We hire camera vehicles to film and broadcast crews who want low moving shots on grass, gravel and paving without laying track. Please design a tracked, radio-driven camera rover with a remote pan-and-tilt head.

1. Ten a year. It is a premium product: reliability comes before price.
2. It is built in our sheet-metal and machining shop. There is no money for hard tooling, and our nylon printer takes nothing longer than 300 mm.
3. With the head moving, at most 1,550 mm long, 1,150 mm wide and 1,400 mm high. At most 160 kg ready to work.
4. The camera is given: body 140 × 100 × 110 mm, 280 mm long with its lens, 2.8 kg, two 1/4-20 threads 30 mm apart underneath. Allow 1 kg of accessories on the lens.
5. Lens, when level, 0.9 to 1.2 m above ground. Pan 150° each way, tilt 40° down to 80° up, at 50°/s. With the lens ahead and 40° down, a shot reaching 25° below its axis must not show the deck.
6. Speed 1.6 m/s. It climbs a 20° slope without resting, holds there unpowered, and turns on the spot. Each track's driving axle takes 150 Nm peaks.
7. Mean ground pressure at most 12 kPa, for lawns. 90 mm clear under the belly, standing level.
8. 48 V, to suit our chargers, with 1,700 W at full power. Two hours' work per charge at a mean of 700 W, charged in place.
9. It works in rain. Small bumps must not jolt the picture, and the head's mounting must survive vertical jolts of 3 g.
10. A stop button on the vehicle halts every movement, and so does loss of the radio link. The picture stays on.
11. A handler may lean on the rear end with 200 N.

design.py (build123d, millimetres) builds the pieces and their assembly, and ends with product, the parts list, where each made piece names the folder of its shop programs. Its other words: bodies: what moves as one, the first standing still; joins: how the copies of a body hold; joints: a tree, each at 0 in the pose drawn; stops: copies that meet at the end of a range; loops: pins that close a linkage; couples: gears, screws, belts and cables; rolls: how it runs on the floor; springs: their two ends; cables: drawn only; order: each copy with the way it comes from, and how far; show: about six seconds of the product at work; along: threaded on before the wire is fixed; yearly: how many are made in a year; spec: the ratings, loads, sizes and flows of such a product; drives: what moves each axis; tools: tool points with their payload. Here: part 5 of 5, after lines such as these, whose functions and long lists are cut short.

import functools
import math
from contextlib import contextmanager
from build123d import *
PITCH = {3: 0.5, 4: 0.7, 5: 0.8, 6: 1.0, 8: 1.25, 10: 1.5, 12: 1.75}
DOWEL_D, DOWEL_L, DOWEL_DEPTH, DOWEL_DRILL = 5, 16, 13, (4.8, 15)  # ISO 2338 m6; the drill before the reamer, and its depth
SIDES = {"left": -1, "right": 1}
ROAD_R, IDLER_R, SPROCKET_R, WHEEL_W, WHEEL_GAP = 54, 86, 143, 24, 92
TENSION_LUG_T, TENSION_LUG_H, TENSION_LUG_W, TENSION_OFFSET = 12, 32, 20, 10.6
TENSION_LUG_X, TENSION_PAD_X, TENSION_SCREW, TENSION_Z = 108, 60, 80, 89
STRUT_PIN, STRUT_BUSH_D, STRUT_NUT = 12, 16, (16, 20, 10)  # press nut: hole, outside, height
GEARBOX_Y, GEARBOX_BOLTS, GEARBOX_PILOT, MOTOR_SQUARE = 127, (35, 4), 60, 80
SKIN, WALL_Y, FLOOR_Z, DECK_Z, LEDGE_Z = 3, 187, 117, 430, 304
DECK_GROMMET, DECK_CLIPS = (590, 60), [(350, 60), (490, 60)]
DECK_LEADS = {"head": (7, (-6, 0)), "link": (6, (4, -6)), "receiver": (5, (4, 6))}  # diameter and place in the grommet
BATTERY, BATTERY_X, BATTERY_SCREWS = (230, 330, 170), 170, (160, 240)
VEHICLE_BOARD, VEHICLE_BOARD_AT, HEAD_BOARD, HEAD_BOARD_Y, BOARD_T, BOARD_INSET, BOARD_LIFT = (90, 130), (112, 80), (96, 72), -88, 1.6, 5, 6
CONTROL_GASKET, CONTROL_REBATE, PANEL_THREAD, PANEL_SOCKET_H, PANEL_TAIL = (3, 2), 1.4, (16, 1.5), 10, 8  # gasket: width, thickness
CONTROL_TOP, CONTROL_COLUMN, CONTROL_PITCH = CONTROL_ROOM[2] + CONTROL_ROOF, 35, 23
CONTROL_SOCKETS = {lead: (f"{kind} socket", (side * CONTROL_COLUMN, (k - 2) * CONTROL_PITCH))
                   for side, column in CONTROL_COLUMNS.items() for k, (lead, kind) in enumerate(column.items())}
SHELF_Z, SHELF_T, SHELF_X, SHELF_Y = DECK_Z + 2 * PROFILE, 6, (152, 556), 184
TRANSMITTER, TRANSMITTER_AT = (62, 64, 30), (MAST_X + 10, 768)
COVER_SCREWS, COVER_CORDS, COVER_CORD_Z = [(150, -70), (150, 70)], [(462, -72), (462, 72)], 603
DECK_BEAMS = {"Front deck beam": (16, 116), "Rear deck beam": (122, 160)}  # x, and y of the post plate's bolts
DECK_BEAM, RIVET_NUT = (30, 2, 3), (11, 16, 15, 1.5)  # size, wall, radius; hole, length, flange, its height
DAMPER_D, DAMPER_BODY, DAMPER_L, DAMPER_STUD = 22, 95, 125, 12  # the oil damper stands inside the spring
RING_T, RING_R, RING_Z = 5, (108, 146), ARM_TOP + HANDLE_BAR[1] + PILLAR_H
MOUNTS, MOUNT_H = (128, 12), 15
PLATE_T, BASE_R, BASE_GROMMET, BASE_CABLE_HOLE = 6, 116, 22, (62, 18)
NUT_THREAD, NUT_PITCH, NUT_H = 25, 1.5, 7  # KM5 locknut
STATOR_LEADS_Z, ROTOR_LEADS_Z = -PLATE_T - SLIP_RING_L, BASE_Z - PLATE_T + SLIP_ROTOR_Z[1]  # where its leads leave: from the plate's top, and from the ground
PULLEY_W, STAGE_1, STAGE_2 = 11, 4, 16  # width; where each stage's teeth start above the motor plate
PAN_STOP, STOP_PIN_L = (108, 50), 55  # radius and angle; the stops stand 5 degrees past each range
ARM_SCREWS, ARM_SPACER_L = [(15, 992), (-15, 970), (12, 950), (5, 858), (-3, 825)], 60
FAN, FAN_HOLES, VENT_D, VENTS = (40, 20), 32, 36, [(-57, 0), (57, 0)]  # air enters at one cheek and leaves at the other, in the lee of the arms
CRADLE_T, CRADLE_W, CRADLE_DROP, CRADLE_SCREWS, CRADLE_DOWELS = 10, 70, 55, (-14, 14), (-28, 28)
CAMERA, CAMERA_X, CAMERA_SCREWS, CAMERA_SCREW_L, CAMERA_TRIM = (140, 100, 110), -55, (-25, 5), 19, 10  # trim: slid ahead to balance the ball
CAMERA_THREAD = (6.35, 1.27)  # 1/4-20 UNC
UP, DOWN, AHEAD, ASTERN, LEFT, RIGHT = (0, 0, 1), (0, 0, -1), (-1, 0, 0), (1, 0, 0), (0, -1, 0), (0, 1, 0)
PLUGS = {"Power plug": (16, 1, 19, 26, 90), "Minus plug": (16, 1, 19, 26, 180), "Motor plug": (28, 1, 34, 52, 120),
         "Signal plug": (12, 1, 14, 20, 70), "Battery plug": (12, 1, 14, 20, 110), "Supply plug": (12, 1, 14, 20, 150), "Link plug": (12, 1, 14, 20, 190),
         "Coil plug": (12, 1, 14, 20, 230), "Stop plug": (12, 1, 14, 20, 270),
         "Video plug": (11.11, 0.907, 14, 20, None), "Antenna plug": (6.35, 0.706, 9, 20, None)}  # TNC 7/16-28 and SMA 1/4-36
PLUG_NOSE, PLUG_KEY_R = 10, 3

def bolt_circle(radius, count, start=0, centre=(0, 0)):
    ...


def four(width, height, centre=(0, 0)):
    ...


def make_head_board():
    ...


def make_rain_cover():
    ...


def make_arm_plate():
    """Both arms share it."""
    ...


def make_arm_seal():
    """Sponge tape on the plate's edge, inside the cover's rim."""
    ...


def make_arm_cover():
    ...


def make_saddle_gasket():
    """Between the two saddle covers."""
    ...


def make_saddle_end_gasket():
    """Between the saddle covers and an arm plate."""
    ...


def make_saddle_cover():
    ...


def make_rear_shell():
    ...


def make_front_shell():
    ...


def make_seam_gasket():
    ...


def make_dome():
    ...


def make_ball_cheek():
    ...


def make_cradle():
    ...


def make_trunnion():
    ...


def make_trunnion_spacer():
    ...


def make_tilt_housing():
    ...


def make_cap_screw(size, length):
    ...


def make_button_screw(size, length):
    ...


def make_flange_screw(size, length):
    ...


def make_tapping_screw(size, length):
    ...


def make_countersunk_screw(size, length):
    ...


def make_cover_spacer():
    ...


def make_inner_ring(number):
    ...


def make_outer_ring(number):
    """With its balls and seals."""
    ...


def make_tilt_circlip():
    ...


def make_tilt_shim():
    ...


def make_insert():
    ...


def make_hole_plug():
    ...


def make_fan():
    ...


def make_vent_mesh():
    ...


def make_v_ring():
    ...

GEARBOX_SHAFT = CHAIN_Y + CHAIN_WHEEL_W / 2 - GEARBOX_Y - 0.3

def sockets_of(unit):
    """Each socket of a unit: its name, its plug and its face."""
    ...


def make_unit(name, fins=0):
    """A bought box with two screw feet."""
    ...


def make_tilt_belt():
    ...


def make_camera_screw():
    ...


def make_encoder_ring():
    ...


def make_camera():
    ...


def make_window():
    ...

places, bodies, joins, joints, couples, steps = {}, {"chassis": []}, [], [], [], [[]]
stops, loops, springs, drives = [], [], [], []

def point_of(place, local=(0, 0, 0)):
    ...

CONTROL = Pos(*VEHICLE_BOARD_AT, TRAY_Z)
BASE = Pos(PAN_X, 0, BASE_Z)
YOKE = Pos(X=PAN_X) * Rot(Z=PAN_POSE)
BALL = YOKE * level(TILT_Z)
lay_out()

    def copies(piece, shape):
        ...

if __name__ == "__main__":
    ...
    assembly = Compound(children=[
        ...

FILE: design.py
        *copies("Head board", make_head_board()),  # Head board
        *copies("Saddle cover", make_saddle_cover()),  # Saddle cover
        *copies("Saddle gasket", make_saddle_gasket()),  # Saddle gasket
        *copies("Saddle end gasket", make_saddle_end_gasket()),  # Saddle end gasket
        *copies("Cap screw M4x40", make_cap_screw(4, 40)),  # Cap screw M4x40
        *copies("Arm plate", make_arm_plate()),  # Arm plate
        *copies("Tilt housing", make_tilt_housing()),  # Tilt housing
        *copies("Tilt shim", make_tilt_shim()),  # Tilt shim
        *copies("Tilt circlip", make_tilt_circlip()),  # Tilt circlip
        *copies("Arm seal", make_arm_seal()),  # Arm seal
        *copies("Hole plug", make_hole_plug()),  # Hole plug
        *copies("Inner ring 6005", make_inner_ring("6005")),  # Inner ring 6005
        *copies("Outer ring 6005", make_outer_ring("6005")),  # Outer ring 6005
        *copies("Cap screw M5x6", make_cap_screw(5, 6)),  # Cap screw M5x6
        *copies("Button screw M5x16", make_button_screw(5, 16)),  # Button screw M5x16
        *copies("Cradle", make_cradle()),  # Cradle
        *copies("Trunnion", make_trunnion()),  # Trunnion
        *copies("Trunnion spacer", make_trunnion_spacer()),  # Trunnion spacer
        *copies("Ball cheek", make_ball_cheek()),  # Ball cheek
        *copies("Countersunk screw M5x16", make_countersunk_screw(5, 16)),  # Countersunk screw M5x16
        *copies("Vent mesh", make_vent_mesh()),  # Vent mesh
        *copies("Fan", make_fan()),  # Fan
        *copies("Cap screw M3x25", make_cap_screw(3, 25)),  # Cap screw M3x25
        *copies("Gyro", make_unit("Gyro")),  # Gyro
        *copies("Camera", make_camera()),  # Camera
        *copies("Camera screw", make_camera_screw()),  # Camera screw
        *copies("Rear shell", make_rear_shell()),  # Rear shell
        *copies("Dome", make_dome()),  # Dome
        *copies("Seam gasket", make_seam_gasket()),  # Seam gasket
        *copies("Front shell", make_front_shell()),  # Front shell
        *copies("Insert", make_insert()),  # Insert
        *copies("Window", make_window()),  # Window
        *copies("Tapping screw 4.2x16", make_tapping_screw(4.2, 16)),  # Tapping screw 4.2x16
        *copies("V ring", make_v_ring()),  # V ring
        *copies("Encoder ring", make_encoder_ring()),  # Encoder ring
        *copies("Read head", make_unit("Read head")),  # Read head
        *copies("Cover spacer", make_cover_spacer()),  # Cover spacer
        *copies("Arm cover", make_arm_cover()),  # Arm cover
        *copies("Black screw M4x10", make_button_screw(4, 10)),  # Black screw M4x10
        *copies("Tilt belt", make_tilt_belt()),  # Tilt belt
        *copies("Rain cover", make_rain_cover()),  # Rain cover
        *copies("Flange screw M5x10", make_flange_screw(5, 10)),  # Flange screw M5x10
    ])


# ================================================================ the product
BLACK, ANODISED, BLUE, NAVY = "#17181b paint", "black anodised", "#2c4673 paint", "#1a2436 paint"
BRIGHT, BLACK_PLASTIC, SHELL_BLACK, ZINC = "aluminium", "#1d1e20 plastic", "#1b1c1f paint", "zinc steel"
SHEET_ALLOY, BAR_ALLOY, PROFILE_ALLOY = "aluminium 5052-H32", "aluminium 6061-T6", "aluminium 6063-T6"
STEEL, SHAFT_STEEL, STAINLESS = "structural steel S355", "hardened shaft steel", "stainless steel 303"
MADE = [
    (SHEET_ALLOY, BLACK, ["Floor pan", "Left wall", "Right wall", "Bulkhead", "Tail hatch", "Belly plate", "Battery tray", "Chain guard", "Side rib"]),
    (SHEET_ALLOY, BLUE, ["Hood", "Left corner panel", "Right corner panel", "Strut bracket", "Strut gusset"]),
    (BAR_ALLOY, ANODISED, ["Axle tube", "Pivot hub", "Carrier", "Post plate", "Cap plate", "Spring can", "Arm cheek", "Arm bridge", "Arm spacer", "Handle bar",
                           "Pillar", "Isolator ring", "Base plate", "Pan drum", "Arm plate", "Ball cheek", "Cradle", "Wheel hub"]),
    (BAR_ALLOY, BRIGHT, ["Wall doubler", "Cross bar", "Motor post", "Sprocket hub", "Spring foot", "Bearing block", "Handle", "Crosspiece",
                         "Tilt housing", "Counter pulley", "Output pulley", "Wheel spacer"]),
    ("aluminium 7075-T6", BRIGHT, ["Pan spindle", "Trunnion"]),
    (PROFILE_ALLOY, BRIGHT, ["Rail", "Cross member", "Mast"]),
    (PROFILE_ALLOY, ANODISED, ["Post"]),
    (PROFILE_ALLOY, BLACK, list(DECK_BEAMS)),
    ("mild steel S235", BLACK, ["Bumper", "Bumper bracket", "Bumper gusset", "Tow eye"]),
    (STEEL, NAVY, ["Frame web"]),
    (STEEL, BLACK, ["Track beam", "Tension lug", "Frame rib", "Rib pad", "Nut bar", "Wheel axle", "Idler axle", "Tension slide", "Tension pad"]),
    (STEEL, ZINC, ["Motor plate", "End washer", "Spindle washer", "Belt guide", "Nut plate"]),
    ("alloy steel 42CrMo4", "blackened steel", ["Drive shaft", "Strut stud", "Counter stud"]),
    (STAINLESS, "stainless steel", ["Shaft spacer", "Strut spacer", "Pan spacer", "Trunnion spacer"]),
    (SHAFT_STEEL, "chrome", ["Guide rod"]),
    ("spring steel", "blackened steel", ["Lift spring"]),
    ("PA6", BLACK_PLASTIC, ["Road wheel", "Front idler", "Rear idler", "Wheel cap", "Stop sleeve"]),
    ("HDPE", BLACK_PLASTIC, ["Sprocket"]),
    ("acetal (POM)", "#cfc3a0 plastic", ["Plunger", "Pivot bush"]),
    ("ASA", SHELL_BLACK, ["Arm cover"]),
    ("PA12", SHELL_BLACK, ["Saddle cover", "Front shell", "Rear shell", "Dome", "Drum lid", "Control cover"]),
    ("PC", "#3d434c plastic", ["Side pane"]),
    ("PC", "clear", ["Nose pane"]),
    ("PA12", "#21b35b paint", ["Antenna holder"]),
    ("foam", "black foam", ["Battery pad", "Seam gasket", "Saddle gasket", "Saddle end gasket", "Control gasket", "Tail seal", "Belly seal"]),
    ("plywood", "plywood", ["Shelf"]),
    ("fabric", "#55535a fabric", ["Rain cover"]),
    ("FR4", "green plastic", ["Vehicle board", "Head board"]),
]


def thread(size, start, end, male=False, pitch=None):
    return {"male": male, "d": size, "pitch": pitch or PITCH[size], "from": list(start), "to": list(end)}


def threads(size, points, start, end):
    return [thread(size, (*p, start), (*p, end)) for p in points]


def bought(name, finish, grams, material="steel", **more):
    return {"bought": name, "finish": finish, "grams": grams, "material": material, **more}

def standard(piece):
    """The entry of a screw, nut or bearing ring, from its name."""
    kind, _, size = piece.rpartition(" ")
    if kind == "Flange screw":
        d, length = map(int, size[1:].split("x"))
        return bought(f"flanged button head screw ISO 7380-2 {size}", ZINC, round(d * d * (length + 12) / 160), threads=[thread(d, (0, 0, 0), (0, 0, -length), True)])
    norm = {"Cap screw": "ISO4762", "Button screw": "ISO7380", "Black screw": "ISO7380", "Countersunk screw": "ISO10642", "Tapping screw": "TAPPING",
            "Lock nut": "ISO10511", "Clinch nut": "CLINCH", "Inner ring": "BEARING", "Outer ring": "BEARING"}[kind]
    finish = "blackened steel" if kind == "Black screw" else ZINC if piece in BRIGHT_SCREWS else None
    return {"bought": f"{norm} {size}", **({"finish": finish} if finish else {})}


BRIGHT_SCREWS = ("Cap screw M8x35", "Cap screw M12x100", "Cap screw M5x12", "Button screw M8x25", "Button screw M8x30")
GEARMOTOR = "brushless servo motor 48 V 750 W 3000 rpm with planetary gearbox 10:1, spring brake 24 V 4 Nm and 1024-line encoder"
STRUT = "coil-over shock absorber, 190 between eyes, stroke 36, spring 90 N/mm with tender coils, damping 4 kN s/m"
DAMPER = "oil damper 22 x 95, stroke 50, 350 N s/m both ways, M8 studs"
STEPPER_MOTOR = "closed-loop stepper motor NEMA 23, 24 V 3 A, 1.2 Nm, D-shaft 8 x 21, with encoder and microstepping driver"
SLIP_RING = "capsule slip ring 25 x 50, IP65, 24 gold rings of 2 A and one 75 ohm 3G-SDI channel, 250 rpm, with flange, drive pin and flying leads"
STOP_STATION = "emergency stop switch in a box, mushroom button, 2 NC contacts 24 V 6 A"
RADIO = "video transmitter 12 V 12 W with two screw-on swivel antennas"
MOUNT = "rubber anti-vibration mount 34 x 15, M5 stud and M5 thread"
BOUGHT = {
    "Track belt": bought("rubber track belt 220 wide, 40 lugs at 57 pitch on its cords", "#6c6962 rubber", 8600, "rubber NR"),
    "Wheel circlip": bought("circlip DIN 471 35x1.5", "blackened steel", 4, "spring steel", flexible=True),
    "Pivot circlip": bought("circlip DIN 471 70x2.5", "blackened steel", 22, "spring steel", flexible=True),
    "Tilt circlip": bought("circlip DIN 472 47x1.75", "blackened steel", 6, "spring steel", flexible=True),
    "Tilt shim": bought("shim ring DIN 988 37x47x1", "steel", 5),
    "Dowel": {"bought": f"ISO2338 {DOWEL_D}x{DOWEL_L}"},
    "Insert": {"bought": "INSERT M4x8"},
    "Strut nut": bought("serrated press nut M12, class 10", ZINC, 18, threads=threads(STRUT_PIN, [(0, 0)], -3, STRUT_NUT[2])),
    "Rivet nut": bought("flat-head rivet nut M8", ZINC, 7, threads=threads(8, [(0, 0)], RIVET_NUT[3], -RIVET_NUT[1])),
    "Hole plug": bought("ribbed blanking plug for a 9 hole", BLACK_PLASTIC, 0.3, "TPE"),
    "Arm seal": bought("self-adhesive EPDM sponge tape 4 x 2", "black foam", 1, "foam"),
    "Lift buffer": bought("rubber buffer ring for a 20 rod, 38 x 6", "black rubber", 6, "rubber EPDM"),
    "Lift damper": bought(DAMPER, BLACK, 130, threads=[thread(8, (0, 0, 0), (0, 0, -DAMPER_STUD), True)]),
    "Lift damper rod": bought(DAMPER, "chrome", 40, threads=[thread(8, (0, 0, DAMPER_L), (0, 0, DAMPER_L + 16), True)]),
    "Fan": bought("fan 24 V 2 W, 40 x 40 x 20, 18 m3/h, IP68", BLACK_PLASTIC, 32, "PBT-GF30 V0"),
    "Vent mesh": bought("self-adhesive vent mesh disc 41", "#17181b fabric", 0.2, "fabric"),
    "Gyro": bought("three-axis gyro and accelerometer sensor 5 V", BLACK_PLASTIC, 10, "PA6"),
    "Lip seal": bought("radial shaft seal 40x52x7", "black rubber", 14, "rubber NBR"),
    "V ring": bought("V-ring seal for a 31 shaft", "black rubber", 3, "rubber NBR"),
    "Sprocket sleeve": bought("flanged compression limiter for M8, 11 x 16", ZINC, 6),
    "Handle plug": bought("ribbed plug for a 25 x 4 tube", BLACK_PLASTIC, 3, "TPE"),
    "Antenna washer": {"bought": "ISO7089 M10"},
    "Base grommet": bought("cable grommet for a 22 hole", "black rubber", 2, "rubber EPDM"),
    "Wheel key": bought("parallel key DIN 6885 A 8x7x50", "steel", 21),
    "Hub key": bought("parallel key DIN 6885 A 8x7x50", "steel", 21),
    "Stud nut": {"bought": "ISO10511 M16"},
    "Stop pin": {"bought": f"ISO2338 8x{STOP_PIN_L}"},
    "Buffer": bought("rubber sleeve 8 x 12 x 5", "black rubber", 1, "rubber NBR"),
    "Cable clip": bought("adhesive cable clip for a 20 bundle", BLACK_PLASTIC, 4, "PA6"),
    "Camera screw": bought("knurled camera thumb screw 1/4-20 UNC x 3/4", "stainless steel", 32, threads=[thread(CAMERA_THREAD[0], (0, 0, 0), (0, 0, -CAMERA_SCREW_L), True, CAMERA_THREAD[1])]),
    "Pulley key": bought("parallel key DIN 6885 A 4x4x10", "steel", 1),
    "Tension screw": bought(f"fully threaded socket head screw M12x{TENSION_SCREW}", ZINC, 75, threads=[thread(12, (0, 0, 0), (0, 0, -TENSION_SCREW), True)]),
    "Jam nut": {"bought": "ISO4035 M12"},
    "Antenna nut": {"bought": "ISO4035 M10"},
    "Set screw": {"bought": "ISO4026 M4x6"},
    "Home magnet": {"bought": "MAGNET 6x3"},
    "Shaft nut": bought("prevailing-torque locknut, size KM5, M25x1.5", "steel", 25, threads=[thread(NUT_THREAD, (0, 0, 0), (0, 0, NUT_H), pitch=NUT_PITCH)]),
    "Slot nut": bought("T-slot nut M5, slot 6", ZINC, 4, threads=threads(5, [(0, 0)], 0, -3.8)),
    "Gusset": bought("profile angle bracket 32 x 32, slot 6", BRIGHT, 24, "aluminium A380"),
    "End cap": bought("profile end cap 32 x 32", BLACK_PLASTIC, 4, "TPE"),
    "Board spacer": bought("hexagon spacer M3x6, male and female", "brass", 1, "brass C360",
                           threads=[thread(3, (0, 0, 0), (0, 0, -3), True), thread(3, (0, 0, BOARD_LIFT), (0, 0, 0.8))]),
    "Cover spacer": bought("hexagon spacer M4x60, male and female", ZINC, 18,
                           threads=[thread(4, (0, 0, 0), (0, 0, -PLATE_T), True), thread(4, (0, 0, ARM_SPACER_L), (0, 0, ARM_SPACER_L - 10))]),
    "Star knob": bought("star knob screw M6x70", BLACK_PLASTIC, 30, threads=[thread(6, (0, 0, 0), (0, 0, -70), True)]),
    "Rubber mount": bought(MOUNT, "#8a2f24 rubber", 10, "silicone", threads=[thread(5, (0, 0, 0), (0, 0, -RING_T), True), thread(5, (0, 0, MOUNT_H), (0, 0, MOUNT_H - 8))]),
    "Mount cup": bought(MOUNT, "stainless steel", 8),
    "Ball bushing": bought("linear ball bushing KH 2030 PP, 20x28x30", "steel", 33),
    "Strut body": bought(STRUT, BLACK, 330),
    "Strut rod": bought(STRUT, "chrome", 150),
    "Strut spring": bought(STRUT, "#1f47b0 paint", 420, "spring steel"),
    "Chain": bought("roller chain 08B-1, 46 links", "blackened steel", 410),
    "Chain wheel": bought("chain sprocket 08B-1, 35 teeth, on a weld hub 48 x 54, bore 25 with keyway", "steel", 1260),
    "Chain pinion": bought("chain sprocket 08B-1, 14 teeth, bore 20 with keyway", "steel", 270),
    "Gearbox case": bought(GEARMOTOR, BRIGHT, 1750, threads=threads(6, bolt_circle(*GEARBOX_BOLTS, 45), 0, -14)),
    "Gearbox output": bought(GEARMOTOR, "steel", 350, threads=threads(8, [(0, 0)], GEARBOX_SHAFT, GEARBOX_SHAFT - 19)),
    "Motor stator": bought(GEARMOTOR, BLACK, 1700),
    "Motor rotor": bought(GEARMOTOR, "steel", 700),
    "Motor brake": bought(GEARMOTOR, "steel", 600),
    "Motor encoder": bought(GEARMOTOR, BLACK_PLASTIC, 80),
    "Stepper case": bought(STEPPER_MOTOR, BLACK, 865),
    "Stepper shaft": bought(STEPPER_MOTOR, "steel", 35),
    "Motor pulley": bought("hubless timing pulley HTD 5M, 16 teeth, bore 8", BRIGHT, 13, BAR_ALLOY, threads=[thread(4, (10, 0, PULLEY_W / 2), (4, 0, PULLEY_W / 2))]),
    "Pan belt": bought("timing belt HTD 295-5M-9", "black rubber", 11, "rubber CR"),
    "Tilt belt": bought("timing belt HTD 435-5M-9", "black rubber", 16, "rubber CR"),
    "Slip ring stator": bought(SLIP_RING, ANODISED, 60, BAR_ALLOY),
    "Slip ring rotor": bought(SLIP_RING, "stainless steel", 30, STAINLESS),
    "Head socket": bought("round socket 24 V 10 A with coaxial contacts, M20x1", BLACK, 35, "brass C360",
                          threads=[thread(20, (0, 0, 0), (0, 0, -12), True, 1), thread(20, (0, 0, 5), (0, 0, 16), True, 1)]),
    "Head plug": bought("round plug 24 V 10 A with coaxial contacts, M20x1", "#77787a paint", 60, "brass C360", threads=[thread(20, (0, 0, 0), (0, 0, 10), pitch=1)]),
    **{name: bought(title, finish, grams, "brass C360", threads=[thread(PLUGS[name][0], (0, 0, 0), (0, 0, 1 - PLUG_NOSE), True, PLUGS[name][1])])
       for name, title, finish, grams in (
           ("Power plug", "single-pole battery plug M16x1, keyed for plus, 63 V 70 A", "#d9671c plastic", 20),
           ("Minus plug", "single-pole battery plug M16x1, keyed for minus, 63 V 70 A", BLACK_PLASTIC, 20),
           ("Motor plug", "three-pole round motor plug M28x1, 50 A", BLACK_PLASTIC, 70),
           ("Signal plug", "round plug M12x1, A-coded, 8 poles, 30 V 2 A", BLACK_PLASTIC, 8),
           ("Battery plug", "round plug M12x1, L-coded, 63 V 16 A", BLACK_PLASTIC, 8),
           ("Supply plug", "round plug M12x1, Y-coded, 30 V, four contacts of 6 A and four for data", BLACK_PLASTIC, 8),
           ("Link plug", "round plug M12x1, B-coded, 60 V 4 A", BLACK_PLASTIC, 8),
           ("Coil plug", "round plug M12x1, D-coded, 60 V 4 A", BLACK_PLASTIC, 8),
           ("Stop plug", "round plug M12x1, C-coded, 60 V 4 A", BLACK_PLASTIC, 8),
           ("Video plug", "coaxial plug TNC 75 ohm", "chrome", 10),
           ("Antenna plug", "coaxial plug SMA 50 ohm", "brass", 4))},
    **{f"{kind} socket": bought(f"sealed panel socket M12x1, {code}-coded, with leads, M16x1.5", "chrome", 15, "brass C360",
                                threads=[thread(PANEL_THREAD[0], (0, 0, 0), (0, 0, -PANEL_TAIL), True, PANEL_THREAD[1])])
       for kind, code in (("Signal", "A"), ("Stop", "C"), ("Coil", "D"), ("Supply", "Y"))},
    "Square nut": bought("square nut DIN 557 M4", ZINC, 1, threads=threads(4, [(0, 0)], 0, 3.2)),
    "Socket nut": bought("thin gland nut M16x1.5", "chrome", 3, "brass C360", threads=[thread(PANEL_THREAD[0], (0, 0, 0), (0, 0, 3), pitch=PANEL_THREAD[1])]),
    "Home sensor": bought("Hall sensor 5 V", BLACK_PLASTIC, 5, "PA6"),
    "Encoder ring": bought("absolute magnetic scale ring, bore 25", "steel", 90),
    "Read head": bought("absolute magnetic encoder read head 5 V, SSI", BLACK_PLASTIC, 12, "PA6"),
    "Camera": bought("box cinema camera 12 to 24 V 25 W with servo zoom lens (zoom, focus, iris) and serial remote control", BLACK, 2800, BAR_ALLOY,
                     threads=[thread(CAMERA_THREAD[0], (x, 0, -CRADLE_DROP), (x, 0, 10 - CRADLE_DROP), pitch=CAMERA_THREAD[1]) for x in CAMERA_SCREWS]),
    "Window": bought("coated optical glass 120 x 3", "clear", 85, "glass"),
    "Battery": bought("LiFePO4 battery 48 V 30 Ah 60 A with BMS protection, thermistor and 15 A charging fuse", "#8d9399 paint", 14000, BAR_ALLOY,
                      threads=threads(6, four(*BATTERY_SCREWS), 0, 15)),
    "Motor driver": bought("two-channel brushless motor driver 48 V, 2 x 60 A peak", BRIGHT, 650, BAR_ALLOY),
    "Contactor": bought("contactor 48 V 100 A with precharge, coil 24 V 0.2 A", BLACK_PLASTIC, 300, "PBT-GF30 V0"),
    "Fuse holder": bought("fuse 60 A and fuse 15 A, 58 V, in a two-way holder", BLACK_PLASTIC, 100, "PBT-GF30 V0"),
    "Converter 24 V": bought("DC-DC converter 48 V to 24 V 15 A", BRIGHT, 380, BAR_ALLOY),
    "Converter 12 V": bought("DC-DC converter 48 V to 12 V 10 A", BRIGHT, 280, BAR_ALLOY),
    "Isolator": bought("battery isolator switch 48 V 100 A", "#c0281e plastic", 110, "PA6-GF30 V0"),
    "Charge socket": bought("charging socket 58 V 15 A with cap", BLACK_PLASTIC, 45, "PA6-GF30 V0"),
    "Stop box": bought(STOP_STATION, BLACK_PLASTIC, 190, "PC", threads=threads(4, [(-38, 0), (38, 0)], 0, 10)),
    "Stop collar": bought(STOP_STATION, "#f0b21c plastic", 10, "PC"),
    "Stop button": bought(STOP_STATION, "#e0331c plastic", 12, "PC"),
    "Drive camera": bought("driving camera 12 V 4 W with its own video transmitter", "dark grey plastic", 90, BAR_ALLOY, threads=threads(4, [(-5, -11), (-5, 11)], 0, -10)),
    "Blind grommet": bought("blind grommet for a 32 hole", "dark grey rubber", 9, "rubber EPDM"),
    "Deck grommet": bought("split three-cable sealing grommet for a 32 hole", "black rubber", 8, "rubber EPDM"),
    "Head power unit": bought("camera head power and control unit 24 V 8 A", BLACK, 1100, BAR_ALLOY),
    "Video converter": bought("SDI video converter 12 V 3 W", "#8fa6bd paint", 110, BAR_ALLOY),
    "Video encoder": bought("video encoder 12 V 15 W", BLACK, 700, BAR_ALLOY),
    "Link unit": bought("data link and hub 12 V 10 W", "#59626e paint", 450, BAR_ALLOY),
    "Transmitter": bought(RADIO, BLACK, 260, BAR_ALLOY, threads=[
        *[thread(4, (TRANSMITTER[0] / 2, y, TRANSMITTER[2] / 2), (TRANSMITTER[0] / 2 - 10, y, TRANSMITTER[2] / 2)) for y in (-24, 24)],
        *[thread(6, (x, TRANSMITTER[1] / 2 + 12, TRANSMITTER[2] / 2), (x, TRANSMITTER[1] / 2 + 2, TRANSMITTER[2] / 2)) for x in (-16, 16)]]),
    "Receiver": bought("radio control receiver 5 V 0.5 W with stop relay", BLACK, 120, BAR_ALLOY),
    "Long antenna": bought("rod antenna 2.4 GHz, M10 foot", BLACK_PLASTIC, 70, threads=[thread(10, (0, 0, 0), (0, 0, -44), True)]),
    "Stub antenna": bought("stub antenna 868 MHz, M6 foot", BLACK_PLASTIC, 30, threads=[thread(6, (0, 0, 0), (0, 0, -8), True)]),
    "Whip antenna": bought(RADIO, BLACK_PLASTIC, 15, threads=[thread(6, (0, 0, 0), (0, 0, -8), True)]),
    "Satellite antenna": bought("GNSS receiver 5 V with antenna", BLACK_PLASTIC, 45, "ASA"),
    "Inclination sensor": bought("inclination sensor 5 V", BLACK_PLASTIC, 25, "PA6"),
}
pieces = {name: {"folder": name.lower().replace(" ", "_"), "material": material, "finish": finish} for material, finish, names in MADE for name in names}
pieces |= {name: BOUGHT.get(name) or standard(name) for name in places if name not in pieces}
pieces["Tension lug"]["threads"] = threads(12, [(TENSION_OFFSET, 0)], 0, TENSION_LUG_T)
for name in places:
    for _, plug, face in sockets_of(name):
        pieces[name].setdefault("threads", []).append(thread(PLUGS[plug][0], face.origin, face.origin - face.z_dir * PLUG_NOSE, pitch=PLUGS[plug][1]))


def out_of(unit, socket, copy=0):
    """The first two points of a cable, straight out of its plug."""
    plug, face = next(entry[1:] for entry in sockets_of(unit) if entry[0] == socket)
    return [point_of(places[unit][copy] * face.location, (0, 0, PLUGS[plug][3] + run)) for run in (0, 2)]


def into(unit, socket, copy=0):
    return out_of(unit, socket, copy)[::-1]


def out_of_control(lead):
    piece = CONTROL_SOCKETS[lead][0]
    return out_of(piece, "out", [name for name, socket in CONTROL_SOCKETS.items() if socket[0] == piece].index(lead))


def up_through_deck(lead):
    x, y, _ = Vector(DECK_GROMMET) + Vector(DECK_LEADS[lead][1])
    return [(x - 24, y, DECK_Z - 32), (x, y, DECK_Z - 8), (x, y, DECK_Z + 6)]


def cable(diameter, colour, *route):
    """A route is points (x, y, z); a body's name or a place between them holds for the points that follow."""
    body, frame, stations = "chassis", Pos(), []
    for item in route:
        if isinstance(item, str):
            body = item
        elif isinstance(item, Location):
            frame = item
        else:
            stations.append((body, Vector(point_of(frame, item))))
    legs = [(b[1] - a[1]) / (b[1] - a[1]).length ** 2 for a, b in zip(stations, stations[1:])]
    ways = [(a + b).normalized() for a, b in zip([legs[0], *legs], [*legs, legs[-1]])]
    return {"d": diameter, "finish": f"{colour} rubber", "through": [[on, list(point), list(way)] for (on, point), way in zip(stations, ways)]}


# 48 V: battery > 60 A fuse > isolator > contactor > motor driver, set to draw 45 A at most > two motors (18 A each, 50 A peak in the phases);
#   10 mm2 leads, 3 x 6 mm2 motor cables. The charging socket goes to the battery's own fused inlet.
# Both converters are fed from the isolator, through the 15 A fuse; in their L-coded plugs plus and minus each have a pin of their own.
# 24 V, 15 A: converter > vehicle board, which has three self-resetting fuses:
#   2 A > its regulator and the stop loop (contactor coil 0.2 A, two brakes 0.5 A each, head relay);
#   2 A > head power unit > plug > head board > its regulator, camera with lens motors (1 A) and two fans (0.2 A);
#   5 A > head relay > a core of its own in the same leads > pan and tilt steppers with their own drivers (2 A each).
# 12 V, 10 A: converter > link unit > video encoder, video converter, transmitter; and > driving camera.
# 5 V: each board's regulator > its controller, and receiver, satellite antenna, inclination sensor, home sensor, read head and gyro.
# Motor encoders go to the motor driver; the vehicle board commands it over a serial line.
# The head board takes its commands from the link unit, and works zoom, focus, iris and record over a serial pair in the camera's lead.
# Stop: the button's two contacts, each on its own lead, and the receiver's relay, in series, feed the contactor coil, both brakes and the head relay:
#   any of them cuts all four drives and lets the brakes fall in. The camera stays on.
# No lead twists with pan: each ends on the slip ring's stator, and goes on from its rotor. Its rings of 2 A, in parallel where more is needed:
#   steppers' 24 V 4 rings (4 A, 6 A peak), direct 24 V 2 (1.2 A), their return 4 (5.2 A, 7.2 A peak), commands 3;
#   pan stepper 2 + 2 (2 A, 3 A peak) and 4 for its signals; home sensor 3. The camera's coaxial line has the 75 ohm channel.
# The camera's coaxial line shares the sleeves of its supply, and passes the head board by
# Cables under the hood and inside the head
cables = [
    cable(7, "red", *out_of("Battery", "plus"), (400, 52, 240), (500, 56, 246), (556, 72, 256), (598, 104, 277), *into("Fuse holder", "in")),
    cable(7, "red", *out_of("Fuse holder", "out"), (608, 57, 280), (636, 30, 277), (669, 30, 277)),  # to the isolator
    cable(7, "red", (669, 20, 277), (620, 20, 279), (540, 34, 296), (470, 44, 308), (390, 43, 322), *into("Contactor", "in")),  # from the isolator
    cable(7, "red", *out_of("Contactor", "out"), (336, -2, 306), *into("Motor driver", "plus")),
    cable(7, "black", *out_of("Battery", "minus"), (348, -60, 270), *into("Motor driver", "minus")),
    cable(7, "black", *out_of("Battery", "charge"), (380, -16, 240), (480, -45, 252), (600, -55, 270), (669, -55, 272)),  # to the charging socket
    cable(12, "orange", *out_of("Motor driver", "left motor"), (385, -62, 314), (432, -10, 310), *into("Motor stator", "phases")),
    cable(12, "orange", *out_of("Motor driver", "right motor"), (420, -110, 309), (520, -66, 310), (596, -32, 310), *into("Motor stator", "phases", 1)),
    cable(5, "green", *out_of("Motor driver", "left encoder"), (272, -46, 378), (350, 60, 356), (430, 106, 290), *into("Motor encoder", "out")),
    cable(5, "green", *out_of("Motor driver", "right encoder"), (280, -110, 378), (360, -134, 340), (460, -128, 312), (600, -110, 296), *into("Motor encoder", "out", 1)),
    cable(4, "black", *out_of_control("left brake"), (168, 80, 382), (220, 80, 385), (340, 84, 372), (430, 80, 296), *into("Motor brake", "coil")),
    cable(4, "black", *out_of_control("right brake"), (170, 58, 384), (280, 54, 386), (418, 20, 369), (540, -50, 336), (612, -78, 292), *into("Motor brake", "coil", 1)),
    cable(4, "black", *out_of_control("contactor"), (172, 33, 390), (224, 27, 393), *into("Contactor", "coil")),
    cable(5, "red", (669, 25, 266), (642, 26, 263), (614, 55, 260), *into("Fuse holder", "small in")),  # from the isolator
    cable(5, "red", *out_of("Fuse holder", "small out"), (600, 100, 244), (540, 72, 234), (450, 64, 232), (385, 72, 258), (320, 96, 335), (240, 96, 368),
          *into("Converter 24 V", "plus")),
    cable(5, "black", *out_of("Motor driver", "return"), (206, -14, 373), (210, 22, 370), *into("Converter 24 V", "minus")),
    cable(6, "black", *out_of("Converter 24 V", "onward"), (170, 22, 371), (126, -32, 367), *into("Converter 12 V", "in")),
    cable(6, "black", *out_of_control("in"), (172, 126, 386), (197, 127, 362), *into("Converter 24 V", "board")),
    cable(4, "grey", *out_of_control("driver"), (90, 20, 381), (122, -13, 384), (156, -49, 376), *into("Motor driver", "commands")),
    cable(5, "yellow", (-9, 87, 350), (4, 87, 350), (29, 95, 364), (56, 102, 383), *out_of_control("stop 1")[::-1]),
    cable(5, "yellow", (-9, 81, 350), (4, 81, 350), (29, 80, 364), (56, 80, 383), *out_of_control("stop 2")[::-1]),
    cable(4, "black", (-3, -32, 262), (16, -36, 268), (28, -56, 293), *into("Converter 12 V", "camera")),
    cable(7, "black", *out_of_control("head"), (180, 102, 394), (270, 74, 400), (335, 61, 401), (490, 60, 401), *up_through_deck("head"), (574, 62, 490),
          (530, 88, 524), (420, 116, 522), (300, 140, 528), (256, 132, 530), *into("Head power unit", "in")),
    cable(6, "black", *out_of("Converter 12 V", "link"), (136, -94, 384), (220, -50, 402), (285, 32, 408), (335, 55, 409), (365, 56, 409),
          (490, 56, 409), (530, 54, 404), *up_through_deck("link"), (584, 42, 490), (530, 10, 522), *into("Link unit", "in")),
    cable(5, "grey", *out_of_control("receiver"), (100, 134, 386), (150, 142, 389), (200, 124, 408), (290, 76, 413), (340, 64, 412), (490, 64, 411), (530, 66, 405),
          *up_through_deck("receiver"), (591, 80, 480), (588, 112, 520), *into("Receiver", "out")),
    cable(6, "white", (26, -143, 440), (8, -132, 453), (-34, -122, 446), (-56, -90, 392), (-46, -40, 340), (-28, -6, 333), (-27, 19, 333)),  # satellite antenna
    cable(4, "grey", (60, -56, 449), (20, -62, 452), (-30, -58, 446), (-44, -36, 400), (-29, -6, 366), (-27, 19, 363)),  # inclination sensor
    cable(5, "grey", (-9, 84, 344.5), (4, 84, 344.5), (28, 69, 360), (55, 59, 383), *out_of_control("sensors")[::-1]),  # both, on from the stop box
    cable(8, "grey", "arm", (-109, -134, 714), (-74, -157, 704), "chassis", (-10, -146, 686), (57, -135, 642), (111, -139, 646), (145, -136, 684),
          (198, -104, 699), *into("Head power unit", "head")),
    cable(6, "grey", "arm", (-110, -132, 716), (-64, -136, 720), "chassis", (-5, -139, 707), (46, -149, 658), (17, -157, 626), (-19, -160, 655), (-1, -159, 688),
          (39, -158, 685), (83, -150, 644), (138, -146, 633), (182, -137, 680), (230, -111, 686), *into("Head power unit", "video in")),  # with its spare loop
    cable(8, "grey", *out_of("Head power unit", "link"), (232, -192, 577), (262, -198, 520), (320, -204, 488), (410, -206, 462), (474, -200, 482),
          (496, -166, 520), (485, -119, 534), *into("Link unit", "head")),
    cable(7, "black", *out_of("Video encoder", "out"), (328, -190, 536), (358, -215, 491), (416, -221, 467), (441, -206, 500),
          (434, -187, 518), *into("Link unit", "encoder")),
    cable(5, "grey", *out_of("Head power unit", "video out"), (172, -181, 586), (179, -194, 547), (216, -196, 541), (227, -189, 573), (202, -170, 586),
          *into("Video converter", "in")),
    cable(5, "grey", *out_of("Video converter", "out"), (222, -163, 580), (276, -175, 581), *into("Video encoder", "in")),
    cable(6, "black", *out_of("Link unit", "transmitter"), (500, 60, 542), (530, 150, 548), (556, 194, 580), (574, 194, 660),
          (578, 204, 798), (584, 195, 861), (586, 160, 867), *into("Transmitter", "in")),
    cable(5, "black", (653, 143, 719), (652, 143, 660), (638, 126, 570), (590, 84, 538), (510, -20, 540), *into("Link unit", "antenna")),
    cable(4, "black", (86, 18, 762), (88, 16, 738), (112, 4, 706), (170, 0, 668), (260, 0, 652), (360, 0, 622), *into("Link unit", "stub")),
    cable(6, "black", "arm", BASE, (70, -70, 16), (66, -52, 16), (66, -29, 22), (65, -9, 23), (64, 8, 13), (64, 15, 0), (64, 15, -51), (55, 13, -73), (34, 6, -84),
          (11, 0, -74), (4, 0, STATOR_LEADS_Z - 1), (4, 0, STATOR_LEADS_Z)),  # socket to the slip ring
    cable(5, "black", "arm", BASE, (40, -12, -70), (45, 14, -68), (38, 34, -69), (16, 42, -73), (2, 34, -78), (-5, 17, -78), (-5, 1, -66),
          (-4, -2, STATOR_LEADS_Z - 1), (-4, -2, STATOR_LEADS_Z)),  # pan stepper to the slip ring
    cable(3, "grey", "arm", BASE, (0, 36, 7), (0, 37, 7), (4, 50, 9), (25, 54, 16), (46, 33, 19), (56, 25, 13), (60, 22, 0), (60, 22, -2), (60, 22, -51), (51, 20, -73),
          (30, 14, -82), (9, 8, -73), (1, 6, STATOR_LEADS_Z - 1), (1, 6, STATOR_LEADS_Z)),  # home sensor to the slip ring
    cable(6, "black", "yoke", YOKE, (2, 2, ROTOR_LEADS_Z), (2, 2, 750), (2, 2, 773), (1, -5, 793), (1, -37, 807), (2, -58, 798)),  # slip ring through the spindle to the head board
    cable(5, "black", "yoke", YOKE, (-3, -1, ROTOR_LEADS_Z), (-3, -1, 750), (-4, -1, 775), (-5, -6, 799), (-11, -24, 815), (-15, -49, 807), (-16, -58, 795)),  # pan stepper
    cable(3, "grey", "yoke", YOKE, (3, -3, ROTOR_LEADS_Z), (3, -3, 750), (4, -3, 775), (7, -9, 796), (16, -30, 808), (30, -52, 805), (32, -58, 795)),  # home sensor
    cable(5, "black", "yoke", YOKE, (-32, -58, 795), (-34, -48, 806), (-42, -9, 807), (-32, 30, 797), (-20, 57, 793)),  # tilt stepper
    cable(5, "black", "yoke", YOKE, (38, -108, 795), (36, -118, 811), (39, -143, 821), (46, -159, 827), (52, -166, 900), (49, -175, 1000), (38, -190, 1031),
          (11, -187, 1041), (-1, -172, 1040), "ball", (-3, -160, 1041), (1, -116, 1040), (-14, -88, 1050), (-48, -72, 1056),
          (-60, -50, 1056)),  # camera, through the undriven trunnion
    cable(3, "grey", "yoke", YOKE, (41, -76, 795), (37, -90, 816), (32, -122, 817), (34, -143, 815), (39, -160, 824), (44, -167, 900), (42, -176, 996), (32, -190, 1022),
          (12, -187, 1033), (2, -174, 1035), "ball", (2, -160, 1035), (2, -120, 1035), (2, -113, 1035), (2, -97, 1020), (0, -88, 985), (0, -72, 969), (0, -52, 969)),  # gyro
    *[cable(2, "black", "yoke", YOKE, (24 + k, -117, 795), (30 + k, -120, 806), (39 + k, -134, 811), (39 + k, -146, 811), (56 + k, -162, 826), (59 + k, -167, 900),
            (56 + k, -176, 1002), (42 + k, -191 + k, 1038 + k), (12 + k, -188 + k, 1047 + k), (1 + k, -175, 1046), "ball", (1 + k, -160, 1046), (1 + k, -116, 1046),
            (2 * k, -90, 1062), (2 * k, -56, 1102), (6 * k, 40, 1104), (0.6 * x, 96, 1086), (x, 112, 1060)) for k, (x, _) in zip((-1, 1), VENTS)],  # fans
    cable(3, "grey", "yoke", YOKE, (44, -96, 795), (44, -108, 812), (43, -139, 815), (54, -153, 831), (66, -154, 900), (62, -154, 1060),
          (34, -156, 1092), (8, -156, 1090)),  # read head
]
cables += [cable(4, "black", CONTROL, (*at, BOARD_LIFT + BOARD_T), (*at, CONTROL_TOP - PANEL_TAIL)) for _, at in CONTROL_SOCKETS.values()]
cables += [cable(4, "black", (*p, SHELF_Z - 4), (*p, COVER_CORD_Z)) for p in COVER_CORDS]  # elastic cords, sewn to the cover and knotted under the shelf


def travel(distance):
    turn = round(math.degrees(distance / SPROCKET_R))
    return {"roll": distance, "left drive": turn, "right drive": turn}


product = {
    "name": "Tracked camera rover",
    "yearly": 10,
    "pieces": pieces,
    "bodies": bodies,
    "joins": joins,
    "joints": joints,
    "stops": stops,
    "loops": loops,
    "couples": couples,
    "springs": springs,
    "drives": drives,
    "tools": [{"on": "Camera-1", "at": point_of(BALL, (150, 0, 0)), "payload_kg": 1}],  # lens accessories, beside the camera as drawn
    "rolls": {"along": AHEAD, "wheels": []},
    "cables": cables,
    "order": steps[0],
    "show": [{"move": {**travel(600), "pan": 136}, "seconds": 2.5},
             {"move": {**travel(900), "pan": 190, "tilt": 50, "lift": 12}, "seconds": 1.5},
             {"move": {**travel(400), "pan": 100, "tilt": -25, "lift": -10}, "seconds": 2}],
    "spec": {"grams": 125000, "volts": 48, "watts": 1700, "run_hours": 2,
             "loads": [{"joint": f"{name} drive", "newton_metres": 150} for name in SIDES]},
}
